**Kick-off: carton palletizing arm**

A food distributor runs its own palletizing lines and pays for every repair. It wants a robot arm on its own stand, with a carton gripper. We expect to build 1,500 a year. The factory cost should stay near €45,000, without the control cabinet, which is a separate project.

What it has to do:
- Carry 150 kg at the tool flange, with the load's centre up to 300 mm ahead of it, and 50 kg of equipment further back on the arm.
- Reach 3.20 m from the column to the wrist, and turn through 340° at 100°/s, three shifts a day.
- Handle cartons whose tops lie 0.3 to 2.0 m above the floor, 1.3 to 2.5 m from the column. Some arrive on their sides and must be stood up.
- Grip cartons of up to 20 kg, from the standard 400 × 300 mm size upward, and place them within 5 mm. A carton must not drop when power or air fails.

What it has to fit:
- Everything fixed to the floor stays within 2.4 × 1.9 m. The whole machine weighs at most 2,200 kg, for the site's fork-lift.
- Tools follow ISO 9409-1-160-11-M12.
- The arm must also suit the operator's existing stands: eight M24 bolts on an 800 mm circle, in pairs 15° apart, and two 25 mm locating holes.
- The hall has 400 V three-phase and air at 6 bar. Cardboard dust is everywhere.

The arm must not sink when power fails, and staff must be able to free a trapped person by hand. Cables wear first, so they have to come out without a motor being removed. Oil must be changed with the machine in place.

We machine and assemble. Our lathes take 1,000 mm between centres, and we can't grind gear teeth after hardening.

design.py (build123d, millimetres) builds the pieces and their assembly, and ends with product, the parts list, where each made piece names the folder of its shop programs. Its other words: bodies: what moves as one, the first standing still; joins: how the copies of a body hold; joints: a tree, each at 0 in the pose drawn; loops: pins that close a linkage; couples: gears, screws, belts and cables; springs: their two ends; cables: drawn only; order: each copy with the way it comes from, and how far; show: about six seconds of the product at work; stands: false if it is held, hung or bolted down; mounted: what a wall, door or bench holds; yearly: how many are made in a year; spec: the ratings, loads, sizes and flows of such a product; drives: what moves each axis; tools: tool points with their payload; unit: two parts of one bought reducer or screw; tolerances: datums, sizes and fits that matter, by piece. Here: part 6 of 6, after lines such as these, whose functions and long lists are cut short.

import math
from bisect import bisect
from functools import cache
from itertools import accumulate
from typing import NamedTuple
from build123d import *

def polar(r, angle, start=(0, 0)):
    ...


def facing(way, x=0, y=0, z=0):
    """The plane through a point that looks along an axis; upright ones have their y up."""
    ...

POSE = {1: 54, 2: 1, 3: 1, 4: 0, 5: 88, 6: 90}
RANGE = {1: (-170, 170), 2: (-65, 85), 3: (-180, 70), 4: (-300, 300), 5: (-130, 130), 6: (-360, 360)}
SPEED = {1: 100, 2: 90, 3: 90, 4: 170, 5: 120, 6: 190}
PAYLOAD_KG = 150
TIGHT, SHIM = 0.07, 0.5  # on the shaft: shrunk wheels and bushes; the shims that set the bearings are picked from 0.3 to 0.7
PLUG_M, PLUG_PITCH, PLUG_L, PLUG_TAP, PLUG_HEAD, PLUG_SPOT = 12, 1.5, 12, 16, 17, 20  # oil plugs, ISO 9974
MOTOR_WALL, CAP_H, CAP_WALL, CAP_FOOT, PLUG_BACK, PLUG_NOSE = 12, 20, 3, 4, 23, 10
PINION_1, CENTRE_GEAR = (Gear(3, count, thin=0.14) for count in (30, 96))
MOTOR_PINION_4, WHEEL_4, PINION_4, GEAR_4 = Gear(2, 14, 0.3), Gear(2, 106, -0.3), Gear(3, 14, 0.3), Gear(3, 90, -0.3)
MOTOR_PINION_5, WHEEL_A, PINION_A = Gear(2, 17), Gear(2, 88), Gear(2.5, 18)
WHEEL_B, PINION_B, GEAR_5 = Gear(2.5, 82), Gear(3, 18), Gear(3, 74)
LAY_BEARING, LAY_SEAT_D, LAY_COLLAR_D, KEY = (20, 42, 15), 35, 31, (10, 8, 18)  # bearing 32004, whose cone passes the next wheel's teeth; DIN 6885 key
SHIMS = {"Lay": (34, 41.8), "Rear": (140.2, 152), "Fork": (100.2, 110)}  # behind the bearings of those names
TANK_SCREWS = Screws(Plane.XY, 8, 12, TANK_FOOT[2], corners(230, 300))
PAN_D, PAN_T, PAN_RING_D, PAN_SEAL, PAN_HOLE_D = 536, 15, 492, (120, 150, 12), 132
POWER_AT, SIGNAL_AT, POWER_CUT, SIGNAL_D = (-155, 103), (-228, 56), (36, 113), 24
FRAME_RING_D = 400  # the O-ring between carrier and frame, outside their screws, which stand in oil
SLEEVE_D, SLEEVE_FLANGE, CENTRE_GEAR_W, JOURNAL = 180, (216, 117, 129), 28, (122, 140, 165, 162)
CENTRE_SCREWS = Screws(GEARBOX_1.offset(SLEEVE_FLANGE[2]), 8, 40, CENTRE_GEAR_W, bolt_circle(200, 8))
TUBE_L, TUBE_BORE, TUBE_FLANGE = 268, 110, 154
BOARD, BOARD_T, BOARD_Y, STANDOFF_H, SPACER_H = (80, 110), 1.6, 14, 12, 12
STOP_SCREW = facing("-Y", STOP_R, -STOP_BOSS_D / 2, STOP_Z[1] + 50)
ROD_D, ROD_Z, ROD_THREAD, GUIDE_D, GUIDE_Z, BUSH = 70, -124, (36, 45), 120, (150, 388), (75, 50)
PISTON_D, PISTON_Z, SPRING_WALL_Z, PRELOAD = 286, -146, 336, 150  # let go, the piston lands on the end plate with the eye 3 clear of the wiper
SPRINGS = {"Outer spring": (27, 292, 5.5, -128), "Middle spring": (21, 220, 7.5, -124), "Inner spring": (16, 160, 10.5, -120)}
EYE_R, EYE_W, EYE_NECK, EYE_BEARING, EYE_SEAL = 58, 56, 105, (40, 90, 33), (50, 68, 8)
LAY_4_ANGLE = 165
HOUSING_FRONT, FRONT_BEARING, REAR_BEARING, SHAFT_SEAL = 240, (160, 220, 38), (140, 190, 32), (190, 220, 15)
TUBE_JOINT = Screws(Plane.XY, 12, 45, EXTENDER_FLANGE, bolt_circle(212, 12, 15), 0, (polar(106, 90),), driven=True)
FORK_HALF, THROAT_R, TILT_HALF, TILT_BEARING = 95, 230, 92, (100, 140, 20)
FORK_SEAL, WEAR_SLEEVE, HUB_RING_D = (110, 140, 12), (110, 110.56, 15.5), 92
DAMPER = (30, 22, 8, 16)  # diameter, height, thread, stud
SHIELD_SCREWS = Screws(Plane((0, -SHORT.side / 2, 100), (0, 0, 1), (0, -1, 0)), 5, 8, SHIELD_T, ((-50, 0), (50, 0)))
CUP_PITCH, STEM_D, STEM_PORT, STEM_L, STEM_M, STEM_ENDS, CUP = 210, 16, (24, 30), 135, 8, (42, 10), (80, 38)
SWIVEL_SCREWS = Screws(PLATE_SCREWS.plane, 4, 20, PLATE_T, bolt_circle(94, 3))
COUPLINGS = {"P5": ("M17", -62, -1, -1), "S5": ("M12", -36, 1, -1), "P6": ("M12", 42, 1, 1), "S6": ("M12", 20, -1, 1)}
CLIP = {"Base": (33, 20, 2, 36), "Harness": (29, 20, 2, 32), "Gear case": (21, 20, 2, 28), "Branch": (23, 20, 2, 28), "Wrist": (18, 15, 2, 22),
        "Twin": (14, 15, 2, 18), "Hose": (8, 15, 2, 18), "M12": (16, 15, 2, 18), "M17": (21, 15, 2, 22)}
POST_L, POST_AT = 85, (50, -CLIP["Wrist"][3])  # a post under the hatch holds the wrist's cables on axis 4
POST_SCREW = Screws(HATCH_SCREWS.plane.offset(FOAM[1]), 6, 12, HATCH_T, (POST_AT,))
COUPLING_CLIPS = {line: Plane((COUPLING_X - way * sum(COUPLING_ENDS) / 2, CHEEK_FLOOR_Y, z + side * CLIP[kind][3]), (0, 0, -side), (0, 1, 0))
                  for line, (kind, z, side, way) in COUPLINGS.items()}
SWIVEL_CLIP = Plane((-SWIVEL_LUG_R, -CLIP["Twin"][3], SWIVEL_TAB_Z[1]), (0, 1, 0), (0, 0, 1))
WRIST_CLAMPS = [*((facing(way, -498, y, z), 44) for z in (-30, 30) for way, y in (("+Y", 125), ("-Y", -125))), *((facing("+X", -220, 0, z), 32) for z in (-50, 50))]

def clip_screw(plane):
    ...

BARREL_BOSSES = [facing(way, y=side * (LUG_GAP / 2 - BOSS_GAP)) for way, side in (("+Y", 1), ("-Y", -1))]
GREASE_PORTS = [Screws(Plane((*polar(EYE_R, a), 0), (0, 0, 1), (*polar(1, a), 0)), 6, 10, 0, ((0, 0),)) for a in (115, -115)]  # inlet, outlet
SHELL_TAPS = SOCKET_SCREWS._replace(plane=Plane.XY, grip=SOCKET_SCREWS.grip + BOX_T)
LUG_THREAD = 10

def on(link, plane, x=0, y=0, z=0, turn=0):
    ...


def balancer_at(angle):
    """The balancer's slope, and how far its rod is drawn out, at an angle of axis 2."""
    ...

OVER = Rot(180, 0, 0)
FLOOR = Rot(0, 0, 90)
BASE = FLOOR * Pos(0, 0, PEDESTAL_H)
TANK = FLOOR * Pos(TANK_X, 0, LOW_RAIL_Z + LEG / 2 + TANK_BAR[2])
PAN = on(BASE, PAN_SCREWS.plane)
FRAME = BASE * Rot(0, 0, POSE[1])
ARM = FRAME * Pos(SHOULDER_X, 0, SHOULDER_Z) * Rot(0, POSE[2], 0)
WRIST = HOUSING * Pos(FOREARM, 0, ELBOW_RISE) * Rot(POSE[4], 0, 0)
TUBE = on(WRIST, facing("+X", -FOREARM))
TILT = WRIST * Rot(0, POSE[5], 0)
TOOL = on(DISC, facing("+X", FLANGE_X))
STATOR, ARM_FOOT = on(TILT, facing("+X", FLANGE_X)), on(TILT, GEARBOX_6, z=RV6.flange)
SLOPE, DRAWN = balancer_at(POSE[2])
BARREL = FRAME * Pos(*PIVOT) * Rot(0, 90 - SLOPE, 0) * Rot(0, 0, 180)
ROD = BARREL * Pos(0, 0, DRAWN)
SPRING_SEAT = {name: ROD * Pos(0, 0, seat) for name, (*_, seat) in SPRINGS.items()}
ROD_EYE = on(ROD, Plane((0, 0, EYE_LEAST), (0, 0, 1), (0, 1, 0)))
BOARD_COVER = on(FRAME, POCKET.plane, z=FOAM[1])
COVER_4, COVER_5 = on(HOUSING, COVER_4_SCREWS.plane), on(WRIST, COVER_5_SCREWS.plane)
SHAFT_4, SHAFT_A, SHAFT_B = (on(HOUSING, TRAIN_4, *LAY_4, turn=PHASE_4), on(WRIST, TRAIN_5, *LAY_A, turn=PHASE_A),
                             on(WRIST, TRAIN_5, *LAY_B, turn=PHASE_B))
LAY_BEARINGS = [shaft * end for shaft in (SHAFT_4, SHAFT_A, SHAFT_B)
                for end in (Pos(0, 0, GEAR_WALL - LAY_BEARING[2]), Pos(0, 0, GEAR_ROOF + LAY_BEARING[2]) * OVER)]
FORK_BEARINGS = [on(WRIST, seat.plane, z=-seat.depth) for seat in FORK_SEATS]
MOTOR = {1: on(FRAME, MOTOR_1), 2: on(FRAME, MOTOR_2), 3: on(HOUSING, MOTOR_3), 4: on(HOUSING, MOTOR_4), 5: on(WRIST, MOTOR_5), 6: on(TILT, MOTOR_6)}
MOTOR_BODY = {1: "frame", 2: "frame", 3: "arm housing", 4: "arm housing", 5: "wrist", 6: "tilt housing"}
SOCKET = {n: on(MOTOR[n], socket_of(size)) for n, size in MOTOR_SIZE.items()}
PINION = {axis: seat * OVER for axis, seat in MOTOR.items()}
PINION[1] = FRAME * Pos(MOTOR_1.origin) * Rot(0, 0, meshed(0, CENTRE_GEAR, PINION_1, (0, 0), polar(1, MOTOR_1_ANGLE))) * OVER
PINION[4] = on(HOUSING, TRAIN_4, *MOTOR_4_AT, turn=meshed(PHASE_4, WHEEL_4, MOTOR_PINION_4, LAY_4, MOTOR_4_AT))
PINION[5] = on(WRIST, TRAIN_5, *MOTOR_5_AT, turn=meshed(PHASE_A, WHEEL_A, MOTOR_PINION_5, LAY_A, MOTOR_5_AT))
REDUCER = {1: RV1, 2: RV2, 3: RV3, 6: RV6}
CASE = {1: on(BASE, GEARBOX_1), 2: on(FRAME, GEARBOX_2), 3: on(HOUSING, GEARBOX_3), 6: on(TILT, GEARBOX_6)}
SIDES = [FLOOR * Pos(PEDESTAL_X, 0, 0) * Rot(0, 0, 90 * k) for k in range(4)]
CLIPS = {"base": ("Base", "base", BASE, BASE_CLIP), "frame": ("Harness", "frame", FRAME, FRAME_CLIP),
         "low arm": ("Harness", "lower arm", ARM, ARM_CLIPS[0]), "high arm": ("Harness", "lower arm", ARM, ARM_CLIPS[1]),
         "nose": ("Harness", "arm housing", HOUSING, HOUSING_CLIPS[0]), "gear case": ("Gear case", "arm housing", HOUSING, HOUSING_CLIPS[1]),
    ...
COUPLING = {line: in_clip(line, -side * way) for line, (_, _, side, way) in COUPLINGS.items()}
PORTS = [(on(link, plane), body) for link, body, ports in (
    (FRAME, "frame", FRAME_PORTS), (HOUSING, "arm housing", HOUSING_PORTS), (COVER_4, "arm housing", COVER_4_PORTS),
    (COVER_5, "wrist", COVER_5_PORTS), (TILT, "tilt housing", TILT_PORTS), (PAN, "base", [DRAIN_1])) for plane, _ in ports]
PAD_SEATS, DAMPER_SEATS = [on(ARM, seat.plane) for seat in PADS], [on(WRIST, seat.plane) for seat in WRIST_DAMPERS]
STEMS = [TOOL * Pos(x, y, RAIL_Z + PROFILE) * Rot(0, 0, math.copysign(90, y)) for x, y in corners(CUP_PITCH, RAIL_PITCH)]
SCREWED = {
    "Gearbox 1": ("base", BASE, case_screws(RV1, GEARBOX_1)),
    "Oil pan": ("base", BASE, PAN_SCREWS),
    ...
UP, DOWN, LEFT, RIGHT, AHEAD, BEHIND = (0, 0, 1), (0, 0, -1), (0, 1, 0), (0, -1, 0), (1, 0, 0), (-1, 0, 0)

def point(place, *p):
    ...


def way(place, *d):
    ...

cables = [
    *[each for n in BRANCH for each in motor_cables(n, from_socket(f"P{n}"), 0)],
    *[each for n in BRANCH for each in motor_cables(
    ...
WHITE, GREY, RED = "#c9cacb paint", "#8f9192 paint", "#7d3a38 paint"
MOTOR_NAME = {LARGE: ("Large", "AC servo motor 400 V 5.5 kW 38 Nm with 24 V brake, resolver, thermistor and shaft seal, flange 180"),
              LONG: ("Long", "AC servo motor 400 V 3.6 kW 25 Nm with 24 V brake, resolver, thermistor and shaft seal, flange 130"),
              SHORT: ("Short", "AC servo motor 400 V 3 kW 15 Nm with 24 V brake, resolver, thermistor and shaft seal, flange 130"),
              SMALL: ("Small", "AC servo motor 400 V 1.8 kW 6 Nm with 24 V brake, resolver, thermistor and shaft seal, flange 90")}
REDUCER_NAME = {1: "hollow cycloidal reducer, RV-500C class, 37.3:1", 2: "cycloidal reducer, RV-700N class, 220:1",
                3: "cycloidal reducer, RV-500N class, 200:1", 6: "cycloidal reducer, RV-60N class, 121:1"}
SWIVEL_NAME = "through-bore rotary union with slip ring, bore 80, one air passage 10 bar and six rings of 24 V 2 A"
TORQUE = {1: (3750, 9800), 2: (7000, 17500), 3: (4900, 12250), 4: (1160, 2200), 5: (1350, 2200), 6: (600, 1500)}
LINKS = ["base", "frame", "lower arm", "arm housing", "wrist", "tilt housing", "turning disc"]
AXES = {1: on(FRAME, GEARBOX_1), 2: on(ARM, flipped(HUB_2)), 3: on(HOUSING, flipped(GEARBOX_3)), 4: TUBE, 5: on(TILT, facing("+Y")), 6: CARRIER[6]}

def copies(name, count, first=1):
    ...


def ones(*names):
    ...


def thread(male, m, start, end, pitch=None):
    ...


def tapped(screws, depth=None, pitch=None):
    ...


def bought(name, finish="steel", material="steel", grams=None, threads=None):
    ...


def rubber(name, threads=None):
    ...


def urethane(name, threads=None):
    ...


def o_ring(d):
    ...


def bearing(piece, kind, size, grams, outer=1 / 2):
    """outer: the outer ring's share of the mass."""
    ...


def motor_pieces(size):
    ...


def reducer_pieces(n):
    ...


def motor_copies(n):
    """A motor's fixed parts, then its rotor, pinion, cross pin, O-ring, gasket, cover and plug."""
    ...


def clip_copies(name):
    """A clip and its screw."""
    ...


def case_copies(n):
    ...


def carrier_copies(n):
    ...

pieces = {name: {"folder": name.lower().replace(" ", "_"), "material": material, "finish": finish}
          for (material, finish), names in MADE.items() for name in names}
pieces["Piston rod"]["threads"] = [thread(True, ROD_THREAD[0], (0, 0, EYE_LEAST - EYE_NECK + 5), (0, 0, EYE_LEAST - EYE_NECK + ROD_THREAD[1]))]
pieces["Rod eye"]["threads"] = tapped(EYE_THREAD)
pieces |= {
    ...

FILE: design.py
    "Tube O-ring": o_ring(JOURNAL[0]), "Eye O-ring": o_ring(EYE_BEARING[1]), "Pan O-ring": o_ring(PAN_RING_D),
    "Frame O-ring": o_ring(FRAME_RING_D), "Hub O-ring": o_ring(HUB_RING_D), "Clip nut": {"bought": "CLINCH M6"}, "Grease screw": {"bought": "ISO4026 M6x10"},
    **{f"{name} shim": bought(f"shim washer {inside:.0f} x {outside:.0f} x {SHIM}") for name, (inside, outside) in SHIMS.items()},
    **{f"{name} washer": bought(f"wide washer ISO 7093 M{m}", "zinc steel") for name, m in (("Stem", STEM_M), ("Rail", 6), ("Corner", 8))},
    "Earth lug": bought("ring terminal M6, 10 mm2", "zinc steel", "copper"),
    "Entry grommet": rubber("split cable entry grommet for a 63 mm hole, eight cables of 6 mm"), "Button cap": rubber("blind grommet 13 for 2 mm sheet"),
    "Fork seal": rubber("radial shaft seal 110 x 140 x 12"), "Wear sleeve": bought("thin stainless wear sleeve for shaft seals, stretches over 109.9 to 110.2"),
    "Sleeve seal": rubber("radial shaft seal 90 x 110 x 12"), "Shaft sleeve": bought("thin stainless wear sleeve for shaft seals, stretches over 189.9 to 190.2"),
    "Pan seal": rubber("radial shaft seal 120 x 150 x 12"), "Tube sleeve": bought("thin stainless wear sleeve for shaft seals, stretches over 119.9 to 120.2"),
    "Power socket": bought("heavy-duty connector size 24B, 64 poles and earth, 500 V 16 A a pole, keyed, with hood", "#303234 paint", "aluminium", 720),
    "Socket shell": bought("insulating back shell size 24B, IP65, with seal and a gland for eight cables", "grey plastic", "PA6-GF30", 190, tapped(SHELL_TAPS)),
    "Signal socket": bought("circular connector M24, 12 pole, keyed, potted, with plug", "chrome", "brass", 110, [thread(True, SIGNAL_D, (0, 0, 0), (0, 0, -14), 1.5)]),
    "Panel nut": bought("panel nut M24x1.5", "brass", "brass", threads=[thread(False, SIGNAL_D, (0, 0, 5), (0, 0, 0), 1.5)]),
    **{f"{name} motor plug": bought(f"screw-down motor connector with gland, keyed, 3 poles and earth of 630 V {amps} A, 10 signal poles", "black plastic", "PA6", grams)
       for name, amps, grams in (("Large", 76, 190), ("Medium", 32, 90), ("Small", 16, 40))},
    "Power connector 5": bought("in-line connector pair M17, keyed, 3 poles and earth of 630 V 20 A", "black plastic", "PA6", 70),
    "Power connector 6": bought("in-line connector pair M12, S-coded, 3 poles and earth of 630 V 12 A", "black plastic", "PA6", 35),
    "Signal connector": bought("in-line connector pair M12, A-coded, 12 poles of 1.5 A", "black plastic", "PA6", 30),
    "Battery": bought("lithium battery pack 3.6 V 7 Ah with lugs and lead", "blue plastic", "ABS", 70),
    "Board spacer": bought(f"hexagon spacer M3 x {SPACER_H}, male and female", "brass", "brass",
                           threads=[thread(True, 3, (0, 0, 0), (0, 0, -6)), thread(False, 3, (0, 0, SPACER_H), (0, 0, SPACER_H - 7))]),

    "Oil plug": bought("screw plug M12x1.5 with captive NBR seal", "zinc steel", threads=[thread(True, PLUG_M, (0, 0, 0), (0, 0, -PLUG_L), PLUG_PITCH)]),
    "Stop pad": urethane("buffer block 70 x 30 x 22 on a steel plate"), "Stop sleeve": urethane("bush 43 x 56 x 52"),
    "Damper": urethane("buffer 30 x 22 with M8 stud", [thread(True, DAMPER[2], (0, 0, 0), (0, 0, -DAMPER[3]))]),
    "Cup plug": bought("sealing cap DIN 443, 9 mm", "zinc steel"), "Key": bought("parallel key DIN 6885 A 10 x 8 x 18"),
    "Pivot bush": bought("wrapped PTFE-lined flanged bush ISO 3547, 50 x 55 x 25, runs dry", "bronze", "bronze"),
    "Guide bush": bought("wrapped PTFE-lined bush ISO 3547, 70 x 75 x 50, runs dry", "bronze", "bronze"),
    "Rod wiper": rubber("rod wiper in a metal case 70 x 80 x 7"),
    "Eye seal": rubber("radial shaft seal with dust lip 50 x 68 x 8"), "Shaft seal": rubber("radial shaft seal 190 x 220 x 15"),
    "Grommet": rubber("grommet for a 20 mm hole in 3 mm sheet, with ports of 8 and 6 mm"),
    **{f"{kind} clip": bought(f"cushioned cable clip DIN 3016, {inside} x {wide}", "zinc steel") for kind, (inside, wide, *_) in CLIP.items()},
    "Clip post": bought(f"hexagon spacer M6 x {POST_L}, female at both ends", "zinc steel",
                        threads=[thread(False, POST_SCREW.m, (0, 0, z), (0, 0, abs(z - 12))) for z in (0, POST_L)]),
    "Cup stem": bought("sprung suction cup holder, M8, with side port and flow check valve", "aluminium", "aluminium", 130,
                       [thread(True, STEM_M, (0, 0, 0), (0, 0, -STEM_ENDS[0])), thread(True, STEM_M, (0, 0, STEM_L), (0, 0, STEM_L + STEM_ENDS[1]))]),
    "Suction cup": rubber("bellows suction cup 80 with M8 insert", [thread(False, STEM_M, (0, 0, 0), (0, 0, 12))]),
    "Air tank": bought("compressed-air tank 15 litres, 10 bar, on two feet, with check valve, drain cock and fittings for 8 mm hose", GREY, "steel", 7000),
    "Ejector": bought("compact vacuum ejector 6 bar 24 V, normally open, with blow-off, non-return valve and vacuum switch", "#3a4a9a plastic", "PA6", 220),
    "Swivel rotor": bought(SWIVEL_NAME, "aluminium", "aluminium", 380, tapped(SWIVEL_SCREWS)),
    "Swivel stator": bought(SWIVEL_NAME, "aluminium", "aluminium", 480, tapped(clip_screw(SWIVEL_CLIP), LUG_THREAD)),
    "Input bearing": bought(REDUCER_NAME[1], grams=1500),
    **bearing("Eye bearing", "spherical roller bearing 22308", EYE_BEARING, 1050),
    **bearing("Front bearing", "taper roller bearing 32932", FRONT_BEARING, 4200),
    **bearing("Rear bearing", "taper roller bearing 32928", REAR_BEARING, 2550),
    **bearing("Fork bearing", "angular contact ball bearing 71920, sealed and greased", TILT_BEARING, 800),
    **bearing("Lay bearing", "taper roller bearing 32004", LAY_BEARING, 99, 1 / 3),
}
for size in MOTOR_NAME:
    pieces |= motor_pieces(size)
for n in REDUCER:
    pieces |= reducer_pieces(n)

bodies = {
    "base": ones("Base"),
    "frame": ones("Frame", "Cable tube", "Tube sleeve", "Frame O-ring", "Stop pin", "Stop sleeve", "Stop pin screw", "Board cover", "Brake release board", "Measurement board",
                  "Battery", "Input bearing", "Reducer O-ring 2", "Board gasket", "Entry grommet") + copies("Tube O-ring", 2) + copies("Button cap", 6)
    + copies("Standoff", 6) + copies("Board spacer", 4) + copies("Pivot shaft", 2) + carrier_copies(1) + case_copies(2),
    "lower arm": ones("Lower arm", "Eye shaft", "Eye bearing inner") + copies("Stop pad", 4) + copies("Eye spacer", 2) + carrier_copies(2) + carrier_copies(3),
    "arm housing": ones("Arm housing", "Gear cover 4", "Sleeve seal", "Lay shim", "Cable guide", "Front bearing outer", "Rear bearing outer",
                        "Shaft seal", "Reducer O-ring 3") + copies("Lay bearing outer", 2) + case_copies(3),
    "wrist": ones("Arm shaft", "Front bearing inner", "Rear bearing inner", "Gear 4", "Hatch", "Grommet", "Arm extender", "Wrist housing",
                  "Gear cover 5", "Wrist cover", "Heat shield", "Rear shim", "Fork seal", "Oil sleeve", "Shaft sleeve", "Hatch gasket", "Wrist gasket", "Clip post")
    + copies("Fork bearing outer", 2) + copies("Lay bearing outer", 4, 3) + copies("Lay shim", 2, 2) + copies("Damper", 2) + copies("Cup plug", len(WRIST_CLAMPS)),
    "tilt housing": ones("Tilt housing", "Gear 5", "Trunnion", "Reducer O-ring 6", "Hub O-ring", "Wear sleeve", "Fork shim", "Torque arm", "Swivel stator")
    + copies("Fork bearing inner", 2) + case_copies(6),
    "turning disc": ones("Turning disc", "Gripper adapter", "Gripper plate", "Ejector", "Swivel rotor") + copies("Long rail", 2) + copies("Cross rail", 2)
    + copies("Cup stem", 4) + copies("Stem nut", 4) + copies("Suction cup", 4) + carrier_copies(6)
    + copies("Stem washer", 4) + copies("Rail washer", 4) + copies("Corner washer", 4),
    "balancer": ones("Balancer barrel", "End plate", "Rear cap", "Rod guide", "Rod wiper", *SPRINGS) + copies("Pivot bush", 2) + copies("Guide bush", 2),
    "piston rod": ones("Piston rod", "Piston", "Rod eye", "Eye bearing outer", "Eye cover", "Eye O-ring") + copies("Eye seal", 2) + copies("Grease screw", 2),
    "centre gear": ones("Centre gear", "Input gear 1"),
}
joins = [
    *[[f"Pedestal leg-{k}", other, "weld"] for k in (1, 2, 3, 4) for other in (
        f"Foot plate-{k}", "Pedestal plate-1", *(f"Pedestal rail-{row + rail}" for row in (0, 4) for rail in (k, (k + 2) % 4 + 1)))],
    *[[f"Gusset-{k}", f"Pedestal rail-{rail}", "weld"] for k, rail in enumerate((5, 5, 7, 7), 1)],
    *[[f"Gusset-{k}", f"Pedestal leg-{leg}", "weld"] for k, leg in enumerate((2, 1, 4, 3), 1)],
    *[[bar, "Pedestal rail-4", "weld"] for bar in copies("Tank bar", 2)],
    ["Tie beam-1", "Pedestal leg-1", "weld"], ["Tie beam-2", "Pedestal leg-4", "weld"],
    *[[f"{beam} beam-{k}", other, "weld"] for k in (1, 2) for beam in ("Inner", "Side") for other in (f"Tie beam-{k}", "Cross beam-1")],
    *[[copy, "Connector box-1", "weld"] for copy in ("Box floor-1", *copies("Box strap", 2))],
    *[[copy, seat, "press"] for seat, pressed in {
        "Base-1": copies("Locating pin", 2), "Connector box-1": copies("Lip nut", 4) + ["Clip nut-1"],
        "Oil pan-1": ["Pan seal-1"], "Cable tube-1": ["Tube sleeve-1"],
        "Frame-1": ["Entry grommet-1"], "Hatch-1": ["Grommet-1"], "Stop pin-1": ["Stop sleeve-1"], "Board cover-1": copies("Standoff", 6),
        "Balancer barrel-1": copies("Pivot bush", 2), "Rod guide-1": [*copies("Guide bush", 2), "Rod wiper-1"], "Eye cover-1": ["Eye seal-1"],
        "Rod eye-1": ["Eye bearing outer-1", "Eye cover-1", "Eye seal-2"], "Arm shaft-1": ones("Front bearing inner", "Rear bearing inner", "Oil sleeve", "Shaft sleeve", "Gear 4"),
        "Arm housing-1": ones("Front bearing outer", "Rear bearing outer", "Shaft seal"), "Gear cover 4-1": ["Sleeve seal-1"],
        "Wrist housing-1": [*copies("Fork bearing outer", 2), "Fork seal-1", *copies("Cup plug", len(WRIST_CLAMPS))],
        "Gear 5-1": ["Fork bearing inner-1", "Wear sleeve-1"], "Trunnion-1": ["Fork bearing inner-2"]}.items() for copy in pressed],
    *[[pin, f"{seat}-1", "press"] for joint, seat in {
        "Oil pan": "Base", "Frame": "Carrier 1", "Shoulder": "Carrier 2", "Elbow": "Carrier 3", "Gear cover 4": "Arm housing", "Extender": "Arm shaft",
        "Wrist": "Wrist housing", "Gear cover 5": "Wrist housing", "Gear 5": "Tilt housing", "Disc": "Carrier 6", "Adapter": "Turning disc"}.items()
      for pin in copies(f"{joint} dowel", len(SCREWED[joint][2].dowels))],
]
for k, seat in enumerate(ones("Arm housing", "Gear cover 4") + 2 * ones("Wrist housing", "Gear cover 5"), 1):
    joins.append([f"Lay bearing outer-{k}", seat, "press"])
for k, shaft in enumerate("4AB", 1):
    bodies[f"shaft {shaft}"] = [f"Pinion shaft {shaft}-1", f"Wheel {shaft}-1", f"Key-{k}", *copies("Lay bearing inner", 2, 2 * k - 1)]
    joins += [[copy, f"Pinion shaft {shaft}-1", "press"] for copy in bodies[f"shaft {shaft}"][1:] if copy != f"Key-{k}"]
for n, body in MOTOR_BODY.items():
    fixed, rotor, pinion, pin, *fitted = motor_copies(n)
    bodies[body] += [*fixed, *fitted]
    bodies[f"rotor {n}"] = [rotor, pinion, pin]
    joins += [[pinion, rotor, "press"], [pin, rotor, "press"]]
for k, (_, body) in enumerate(PORTS, 1):
    bodies[body].append(f"Oil plug-{k}")
for name, (_, body, _, _) in CLIPS.items():
    bodies[body] += clip_copies(name)
COUPLING_COPY = {"P5": "Power connector 5-1", "S5": "Signal connector-1", "P6": "Power connector 6-1", "S6": "Signal connector-2"}
bodies["wrist"] += COUPLING_COPY.values()
joins += [[copy, clip_copies(line)[0], "clamp"] for line, copy in COUPLING_COPY.items()]
for joint, (body, _, screws) in SCREWED.items():
    pieces[f"{joint} screw"] = {"bought": f"ISO4762 M{screws.m}x{screws.length}"}
    bodies[body] += copies(f"{joint} screw", len(screws.points)) + copies(f"{joint} dowel", len(screws.dowels))
    if screws.dowels:
        pieces[f"{joint} dowel"] = {"bought": f"ISO2338 {screws.pin[0]}x{screws.pin[1]}"}


def put(names, place=None, travel=0, along=(0, 0, 1)):
    """A step of the assembly: these copies come in along that direction of the place's axes."""
    names = [names] if isinstance(names, str) else names
    return {"put": names, "from": way(place, *along), "travel": travel} if place else {"put": names}


def put_by(name, place, *moves):
    """The same, by several straight moves, from its place outward."""
    return {"put": [name], "path": [[math.hypot(*move) * v for v in way(place, *move)] for move in moves]}


def group(name, *steps):
    return {"group": name, "steps": list(steps)}


def tighten(joint, some=slice(None)):
    _, link, screws = SCREWED[joint]
    return put(copies(f"{joint} screw", len(screws.points))[some], on(link, screws.plane), screws.length + screws.sink + 2)


def dowel(joint):
    _, link, screws = SCREWED[joint]
    return put(copies(f"{joint} dowel", len(screws.dowels)), on(link, screws.plane), screws.pin[1] + screws.driven * (screws.grip + screws.sink))


QUARTERS = [slice(k, k + 3) for k in range(0, len(TUBE_JOINT.points), 3)]


def fit_motor(n, travel):
    fixed, rotor, pinion, pin, seal, cover_seal, cover, _ = motor_copies(n)
    shield = [put("Heat shield-1", on(MOTOR[5], SHIELD_SCREWS.plane), 40), tighten("Heat shield")] if n == 5 else []
    return [group(f"motor {n}", put([*fixed, rotor]), put(pinion, PINION[n], 40), put(pin, PINION[n], 120, AHEAD), put(seal, PINION[n], 150),
                  put(cover_seal, MOTOR[n], 30), put(cover, MOTOR[n], 30), tighten(f"Cover {n}"), *shield, *(plug_in(n) if n > 4 else [])),
            put(f"@motor {n}", MOTOR[n], travel), tighten(f"Motor {n}")]


def plug_in(n):
    """The plugs of motors 5 and 6 go on, with their short leads, while these lie beside their chambers."""
    return [put_by(motor_copies(n)[-1], SOCKET[n], (0, 0, PLUG_NOSE + 1), (200, 0, 0)), tighten(f"Plug {n}")]


def fit_reducer(n, joint):
    """The dowel of its output joint is pressed in on the bench, where the carrier stands on an anvil."""
    sleeve = ones("Input gear 1", "Input bearing") if n == 1 else []
    return [group(f"reducer {n}", put(carrier_copies(n) + case_copies(n) + sleeve), put(f"{joint} dowel-1", CASE[n], 20),
                  put(f"Reducer O-ring {n}-1", CASE[n], 100, DOWN)),
            put(f"@reducer {n}", CASE[n], 200), tighten(f"Gearbox {n}")]


def layshaft(k, name, place, side):
    """Its wheel and both cones go on at the bench. It is then only stood in its cup, and no roller feels the press."""
    return group(f"shaft {name}", put(f"Pinion shaft {name}-1"), put(f"Key-{k}", place, 30, AHEAD), put(f"Wheel {name}-1", place, 60, side),
                 put(f"Lay bearing inner-{2 * k - 1}", place, 20, DOWN), put(f"Lay bearing inner-{2 * k}", place, 20))


def fit_lay_cups(*numbers):
    return put([f"Lay bearing outer-{k}" for k in numbers], LAY_BEARINGS[numbers[0] - 1], 100)


def fit_clip(name):
    (_, _, link, seat), (clip, screw) = CLIPS[name], clip_copies(name)
    moves = [(0, 0, 8), (-24, 0, 0), (0, 0, 220)] if link is ARM else [(0, 0, 60)]  # through the oval holes of the lower arm
    return [put_by(clip, on(link, seat), *moves), put(screw, on(link, seat), 15)]


def fit_coupling(line):
    (clip, screw), seat = clip_copies(line), on(WRIST, COUPLING_CLIPS[line])
    return [group(f"coupling {line}", put(COUPLING_COPY[line]), put(clip, COUPLING[line], 50)), put(f"@coupling {line}", seat, 60), put(screw, seat, 15)]


order = [
    put(copies("Foot plate", 4)), put(copies("Pedestal leg", 4), FLOOR, 50),
    *[put([f"Pedestal rail-{k}", f"Pedestal rail-{k + 4}"], side, 200, RIGHT) for k, side in enumerate(SIDES, 1)],
    put(copies("Gusset", 2), SIDES[0], 150, RIGHT), put(copies("Gusset", 2, 3), SIDES[2], 150, RIGHT), put(copies("Tank bar", 2), FLOOR, 100), put("Pedestal plate-1", FLOOR, 80),
    put("Tie beam-1", FLOOR, 200, RIGHT), put("Tie beam-2", FLOOR, 200, LEFT), put(copies("Inner beam", 2), FLOOR, 150),
    put("Cross beam-1", FLOOR, 150), put(copies("Side beam", 2), FLOOR, 150),
    put_by("Air tank-1", TANK, (0, 0, 20), (-450, 0, 0)),
    *[put_by(f"Air tank screw-{k}", TANK, (0, 0, 15), (math.copysign(700, x), 0, 0)) for k, (x, _) in enumerate(TANK_SCREWS.points, 1)],
    group("turret", put("Base-1"), put(copies("Locating pin", 2), BASE, 40, DOWN), *fit_reducer(1, "Frame"), put("Centre gear-1", FRAME, 60),
          tighten("Centre gear"), put("Frame O-ring-1", FRAME, 60),
          group("frame", put("Frame-1"), put("Stop pin-1", FRAME, 100, DOWN), put("Stop pin screw-1", on(FRAME, STOP_SCREW), 30),
                put("Stop sleeve-1", FRAME, 60, DOWN)),
          put("@frame", FRAME, 200), tighten("Frame"),
          group("cable tube", put("Cable tube-1"), put(copies("Tube O-ring", 2), FRAME, TUBE_L, DOWN), put("Tube sleeve-1", FRAME, 30, DOWN)),
          put_by("@cable tube", FRAME, (0, 0, TUBE_L + 60), (-60, 0, 0), (0, 0, 600)), tighten("Cable tube"),
          group("oil pan", put("Oil pan-1"), put(ones("Pan seal", "Pan O-ring"), BASE, 20)),
          dowel("Oil pan"), put("@oil pan", PAN, 130), tighten("Oil pan")),
    put("@turret", BASE, 60), *[put(copies(name, 2, first), BASE, 105) for first in (1, 3, 5, 7) for name in ("Base washer", "Base bolt")],
    group("connector box", put("Connector box-1"), put("Box floor-1", BASE, 20, DOWN), put("Box strap-1", BASE, 20, LEFT), put("Box strap-2", BASE, 20, RIGHT),
          put("Clip nut-1", BASE, 10, AHEAD), put(copies("Lip nut", 4), BASE, 10, DOWN), put(ones("Power socket", "Signal socket"), BASE, 30, BEHIND),
          put("Panel nut-1", BASE, 20, AHEAD), put("Socket shell-1", BASE, 30, AHEAD), tighten("Socket")),
    put("Earth lug-1", BASE, 20, BEHIND), tighten("Earth"), *fit_clip("base"), put("@connector box", BASE, 60, BEHIND), tighten("Left box"), tighten("Right box"),
    *fit_clip("box"), put("Entry grommet-1", FRAME, 30, BEHIND),
    *fit_clip("frame"), *fit_clip("branch"), *fit_reducer(2, "Shoulder"), *fit_motor(1, 160), *fit_motor(2, 140), *plug_in(1), *plug_in(2),
    group("lower arm", put("Lower arm-1"), *[step for k, seat in enumerate(PAD_SEATS, 1) for step in (put(f"Stop pad-{k}", seat, 20), tighten(f"Pad {k}"))]),
    put("@lower arm", ARM, 300, RIGHT), tighten("Shoulder"), *fit_clip("low arm"), *fit_clip("high arm"),
    tighten("Low blanking"), tighten("High blanking"),
    # A press holds the springs while the eye is screwed on. On the robot, a jack screwed to the rear cap's holes pushes the piston
    # off the end plate until the eye shaft is in, and only then does the cap go on. Neither tool is drawn
    group("balancer", put("Balancer barrel-1"), *[put(f"Pivot bush-{k}", on(BARREL, boss), 40) for k, boss in enumerate(BARREL_BOSSES, 1)],
          group("guide", put("Rod guide-1"), put("Guide bush-1", BARREL, 60, DOWN), put("Guide bush-2", BARREL, 100), put("Rod wiper-1", BARREL, 50)),
          put("@guide", BARREL, 240), tighten("Rod guide"), put(ones(*SPRINGS), BARREL, 500, DOWN),
          group("piston", put("Piston rod-1"), put("Piston-1", ROD, 30, DOWN), tighten("Piston")), put("@piston", ROD, 560, DOWN),
          group("eye", put("Rod eye-1"), put(ones("Eye bearing outer", "Eye bearing inner"), ROD_EYE, 60),
                group("eye cover", put("Eye cover-1"), put("Eye O-ring-1", ROD_EYE, 20), put("Eye seal-1", ROD_EYE, 20)),
                put("@eye cover", ROD_EYE, 30), put("Eye seal-2", ROD_EYE, 20, DOWN), put("Eye spacer-1", ROD_EYE, 20), put("Eye spacer-2", ROD_EYE, 20, DOWN),
                *[put(f"Grease screw-{k}", on(ROD_EYE, port.plane), 15) for k, port in enumerate(GREASE_PORTS, 1)]),
          put("@eye", ROD, 60), put("End plate-1", BARREL, 30, DOWN), tighten("End plate")),
    put_by("@balancer", BARREL, (0, 0, -110), (450, 0, 0)),
    put("Pivot shaft-1", FRAME, 90, LEFT), put("Pivot shaft-2", FRAME, 90, RIGHT), tighten("Left pivot"), tighten("Right pivot"),
    put("Eye shaft-1", ARM, 130, RIGHT), tighten("Eye shaft"), put("Rear cap-1", BARREL, 30, DOWN), tighten("Rear cap"),
    group("upper arm", put("Arm housing-1"), fit_lay_cups(1), *fit_reducer(3, "Elbow"), put(ones("Front bearing outer", "Front bearing inner"), TUBE, 80),
          group("arm shaft", put("Arm shaft-1"), put("Shaft sleeve-1", TUBE, 450, DOWN), put("Oil sleeve-1", TUBE, 50, DOWN)),
          put("Shaft seal-1", TUBE, 30), put("@arm shaft", TUBE, 550), put(ones("Rear bearing outer", "Rear bearing inner"), TUBE, 160, DOWN),
          put("Rear shim-1", TUBE, 130, DOWN), put("Gear 4-1", TUBE, 130, DOWN), tighten("Gear 4"), layshaft(1, "4", SHAFT_4, UP),
          put_by("@shaft 4", COVER_4, (0, 0, 5), (*polar(1, LAY_4_ANGLE), 0), (0, 0, 120)), dowel("Gear cover 4"),
          group("cover 4", put("Gear cover 4-1"), put("Sleeve seal-1", COVER_4, 80, DOWN), put("Lay shim-1", COVER_4, 60, DOWN), fit_lay_cups(2)),
          put("@cover 4", COVER_4, 110), tighten("Gear cover 4"), put("Cable guide-1", COVER_4, 30), tighten("Cable guide"),
          *fit_motor(3, 380), *fit_motor(4, 120), *plug_in(4), *plug_in(3), *fit_clip("nose"), *fit_clip("gear case")),
    put("@upper arm", ARM, 200, LEFT), tighten("Elbow"),
    put("Arm extender-1", TUBE, 30), dowel("Extender"), *[tighten("Extender", some) for some in QUARTERS],
    group("wrist", put("Wrist housing-1"), *[put(f"Cup plug-{k}", on(WRIST, mouth), 20) for k, (mouth, _) in enumerate(WRIST_CLAMPS, 1)],
          *[put([f"Fork bearing outer-{k}", f"Fork bearing inner-{k}"], place, 70) for k, place in enumerate(FORK_BEARINGS, 1)],
          put("Fork seal-1", WRIST, 50, RIGHT), *[put(f"Damper-{k}", place, 20) for k, place in enumerate(DAMPER_SEATS, 1)],
          group("axis 6", put("Tilt housing-1"), *fit_reducer(6, "Disc"), put("Torque arm-1", ARM_FOOT, 60), tighten("Torque arm"), *fit_motor(6, 190)),
          put("@axis 6", TILT, 320, AHEAD),
          fit_lay_cups(3, 5), group("gear 5", put("Gear 5-1"), put(ones("Wear sleeve", "Hub O-ring"), TILT, 50, LEFT)),
          # Gear 5 and the trunnion come out of a freezer at -30 C, 0.06 mm smaller, and slip through their bearings with no force on the balls
          put("@gear 5", TILT, 80, RIGHT), tighten("Gear 5"), dowel("Gear 5"),
          put("Fork shim-1", TILT, 40, LEFT), put("Trunnion-1", TILT, 70, LEFT), tighten("Trunnion"),
          layshaft(2, "A", SHAFT_A, DOWN), put("@shaft A", SHAFT_A, 120), layshaft(3, "B", SHAFT_B, UP), put("@shaft B", SHAFT_B, 120), *fit_motor(5, 310),
          group("cover 5", put("Gear cover 5-1"), put(copies("Lay shim", 2, 2), COVER_5, 60, DOWN), fit_lay_cups(4, 6)),
          put("@cover 5", COVER_5, 60), dowel("Gear cover 5"), tighten("Gear cover 5"),
          group("disc", put("Turning disc-1"), dowel("Adapter")), put("@disc", TOOL, 30), tighten("Disc")),
    put("@wrist", TUBE, 30), dowel("Wrist"), *[tighten("Wrist", some) for some in QUARTERS],
    group("boards", put("Board cover-1"), put(copies("Standoff", 6) + copies("Button cap", 6), BOARD_COVER, 20),
          put("Brake release board-1", BOARD_COVER, 30, DOWN),
          put(copies("Board spacer", 4), BOARD_COVER, 20, DOWN), put(ones("Measurement board", "Battery"), BOARD_COVER, 30, DOWN),
          tighten("Board"), tighten("Battery")),
    put("Board gasket-1", BOARD_COVER, 50), put("@boards", BOARD_COVER, 100), tighten("Board cover"), put("Rear cover-1", BASE, 30), tighten("Rear cover"), tighten("Lip"),
    *[step for line in COUPLINGS for step in fit_coupling(line)],
    *fit_clip("cheek"), put("Wrist gasket-1", WRIST, 40, LEFT), put("Wrist cover-1", WRIST, 40, LEFT), tighten("Wrist cover"),
    group("hatch", put("Hatch-1"), put("Grommet-1", WRIST, 20, RIGHT), put("Clip post-1", WRIST, 20, LEFT), tighten("Post"), *fit_clip("tube")),
    put("Hatch gasket-1", WRIST, 20, RIGHT), put("@hatch", WRIST, 130, RIGHT), tighten("Hatch"), *fit_clip("flange"), *fit_clip("cover"),
    *[put(f"Oil plug-{k}", place, 20) for k, (place, _) in enumerate(PORTS, 1)],
    put("Gripper adapter-1", TOOL, 30), tighten("Adapter"),
    group("gripper plate", put(ones("Swivel rotor", "Swivel stator")), *fit_clip("swivel"), put("Gripper plate-1", TOOL, 30), tighten("Swivel")),
    put("@gripper plate", TOOL, 50), tighten("Gripper plate"),
    put(copies("Long rail", 2), TOOL, 30), put(copies("Rail washer", 4), TOOL, 10), tighten("Rail"), put(copies("Cross rail", 2), TOOL, 50),
    put(copies("Corner washer", 2), TOOL, 10, LEFT), put(copies("Corner washer", 2, 3), TOOL, 10, RIGHT), tighten("Left corner"), tighten("Right corner"),
    put("Ejector-1", TOOL, 50), tighten("Ejector"), put(copies("Cup stem", 4), TOOL, 60),
    *[put_by(f"Stem {part}-{k}", stem, (0, 0, -25), (150, 0, 0)) for k, stem in enumerate(STEMS, 1) for part in ("washer", "nut")],
    put(copies("Suction cup", 4), TOOL, 20),
]


def hinge(name, parent, child, place, span=None):
    joint = {"name": name, "type": "hinge", "on": parent, "moves": child, "at": point(place), "axis": way(place)}
    return joint | {"range": span} if span else joint


def geared(follows, drive, follower, driver, small, large):
    return {"follows": follows, "drive": drive, "ratio": -large.teeth / small.teeth, "between": ones(follower, driver)}


def move(seconds, *angles):
    return {"move": {f"axis {n}": angle - POSE[n] for n, angle in enumerate(angles, 1)}, "seconds": seconds}


product = {
    "name": "ABB IRB 6700-150/3.20 palletizing robot",
    "yearly": 1500,
    "pieces": pieces,
    "bodies": bodies,
    "joins": joins,
    "joints": [
        *[hinge(f"axis {n}", LINKS[n - 1], LINKS[n], AXES[n], [limit - POSE[n] for limit in RANGE[n]]) for n in AXES],
        hinge("balancer pivot", "frame", "balancer", on(BARREL, facing("+Y"))),
        {"name": "balancer rod", "type": "slide", "on": "balancer", "moves": "piston rod", "at": point(BARREL, 0, 0, GUIDE_Z[0]), "axis": way(BARREL),
         "range": [-DRAWN - 1, balancer_at(RANGE[2][1])[1] - DRAWN + 1]},
        hinge("centre gear", "frame", "centre gear", on(FRAME, CENTRE_SCREWS.plane) * OVER),
        hinge("shaft 4", "arm housing", "shaft 4", SHAFT_4 * OVER),
        hinge("shaft B", "wrist", "shaft B", SHAFT_B * OVER),
        hinge("shaft A", "wrist", "shaft A", SHAFT_A * OVER),
        hinge("rotor 1", "frame", "rotor 1", PINION[1]),
        *[hinge(f"rotor {n}", MOTOR_BODY[n], f"rotor {n}", MOTOR[n]) for n in range(2, 7)],
    ],
    "loops": [{"between": ["piston rod", "lower arm"], "at": point(ROD_EYE), "axis": way(ROD_EYE)}],
    "couples": [
        *[{"follows": "centre gear" if n == 1 else f"rotor {n}", "drive": f"axis {n}", "ratio": REDUCER[n].ratio,
           "between": ones(f"Input gear {n}", f"Crankshaft {n}"), "unit": True} for n in REDUCER],
        geared("rotor 1", "centre gear", "Motor pinion 1", "Centre gear", PINION_1, CENTRE_GEAR),
        geared("shaft 4", "axis 4", "Pinion shaft 4", "Gear 4", PINION_4, GEAR_4),
        geared("rotor 4", "shaft 4", "Motor pinion 4", "Wheel 4", MOTOR_PINION_4, WHEEL_4),
        geared("shaft B", "axis 5", "Pinion shaft B", "Gear 5", PINION_B, GEAR_5),
        geared("shaft A", "shaft B", "Pinion shaft A", "Wheel B", PINION_A, WHEEL_B),
        geared("rotor 5", "shaft A", "Motor pinion 5", "Wheel A", MOTOR_PINION_5, WHEEL_A),
    ],
    "springs": [{"copy": f"{name}-1", "from": ["piston rod", point(seat)], "to": ["balancer", point(BARREL, 0, 0, SPRING_WALL_Z)]}
                for name, seat in SPRING_SEAT.items()],
    "drives": [{"joint": f"axis {n}", "by": [motor_copies(n)[0][1], motor_copies(n)[1]], "rated": TORQUE[n][0], "peak": TORQUE[n][1],
                "speed": SPEED[n], "brake": True} for n in AXES],
    # Payload and ranges are the bare robot's; with this gripper the controller keeps axis 5 within 115 degrees
    "tools": [{"on": "Turning disc-1", "at": point(TOOL), "payload_kg": PAYLOAD_KG}],
    # Supply, all from the controller's cabinet, whose two-channel emergency stop cuts the drives and the brakes' 24 V:
    #   six fused drives, 3 x 400 V: power socket, a cable to each motor's plug. Standing and for a second, 22 and 58 A to motors 1 to 3,
    #     10 and 20 A to motors 4 and 5, 4.5 and 11 A to motor 6. A phase has 4, 2 or 1 of the socket's poles (64, 32 or 16 A): 56 poles with the brakes' and their buttons'
    #   24 V, 5 A for the brakes: power socket, brake release board (two 6.3 A fuses, a changeover button for each brake), measurement board, a pair in each signal cable.
    #     The cabinet breaks it with bare contacts; a 47 V suppressor across each coil then brings its current to 15% in 0.34 L/R, and the brake closes
    #   24 V for those buttons, from a supply with a battery that the emergency stop doesn't cut: power socket, two more cores of the brakes' cable,
    #     brake release board (a third fuse). A pressed button parts its brake from the other supply and feeds it from this one
    #   24 V, 0.3 A and the serial link: signal socket, measurement board (0.5 A fuse); from there a signal cable to each motor's resolver, thermistor and brake
    #   3.6 V from the battery, behind a 0.25 A fuse and diodes that bar charging: with the cabinet off, the board still excites and reads the resolvers
    #   24 V, 0.1 A, two valve lines and the vacuum switch's line: signal socket, a lead by the swivel's slip rings to the ejector
    #   air at 6 bar: a hose by the stand's tank and the swivel to the ejector, which sucks without power and shuts the vacuum in without air. At -0.7 bar the cups
    #     give 1,400 N, 2.2 times what a 23 kg carton asks when axis 1 swings it at full speed at 3 m
    "cables": cables,
    "order": order,
    "tolerances": {"together": [["Tilt housing", "Gear 5"]]},
    "show": [move(1.4, 90, 25, 28, 0, 37, 90), move(0.7, 90, 8, 8, 0, 74, 90), move(2, -85, 10, 4, 25, 70, -60),
             move(1, -85, 42, 22, 0, 26, -120), move(0.7, -85, 15, 5, 0, 70, -120), move(1.6, *POSE.values())],
    "stands": False,
    "mounted": copies("Foot plate", 4),
    "spec": {"grams": 1845000, "volts": 400, "mates": [["Turning disc-1", "PCD 160"], ["Base-1", "PCD 800"]],
             "loads": [{"on": "Turning disc-1", "newtons": round(9.81 * PAYLOAD_KG), "way": list(DOWN), "at": point(TOOL)}]},
}
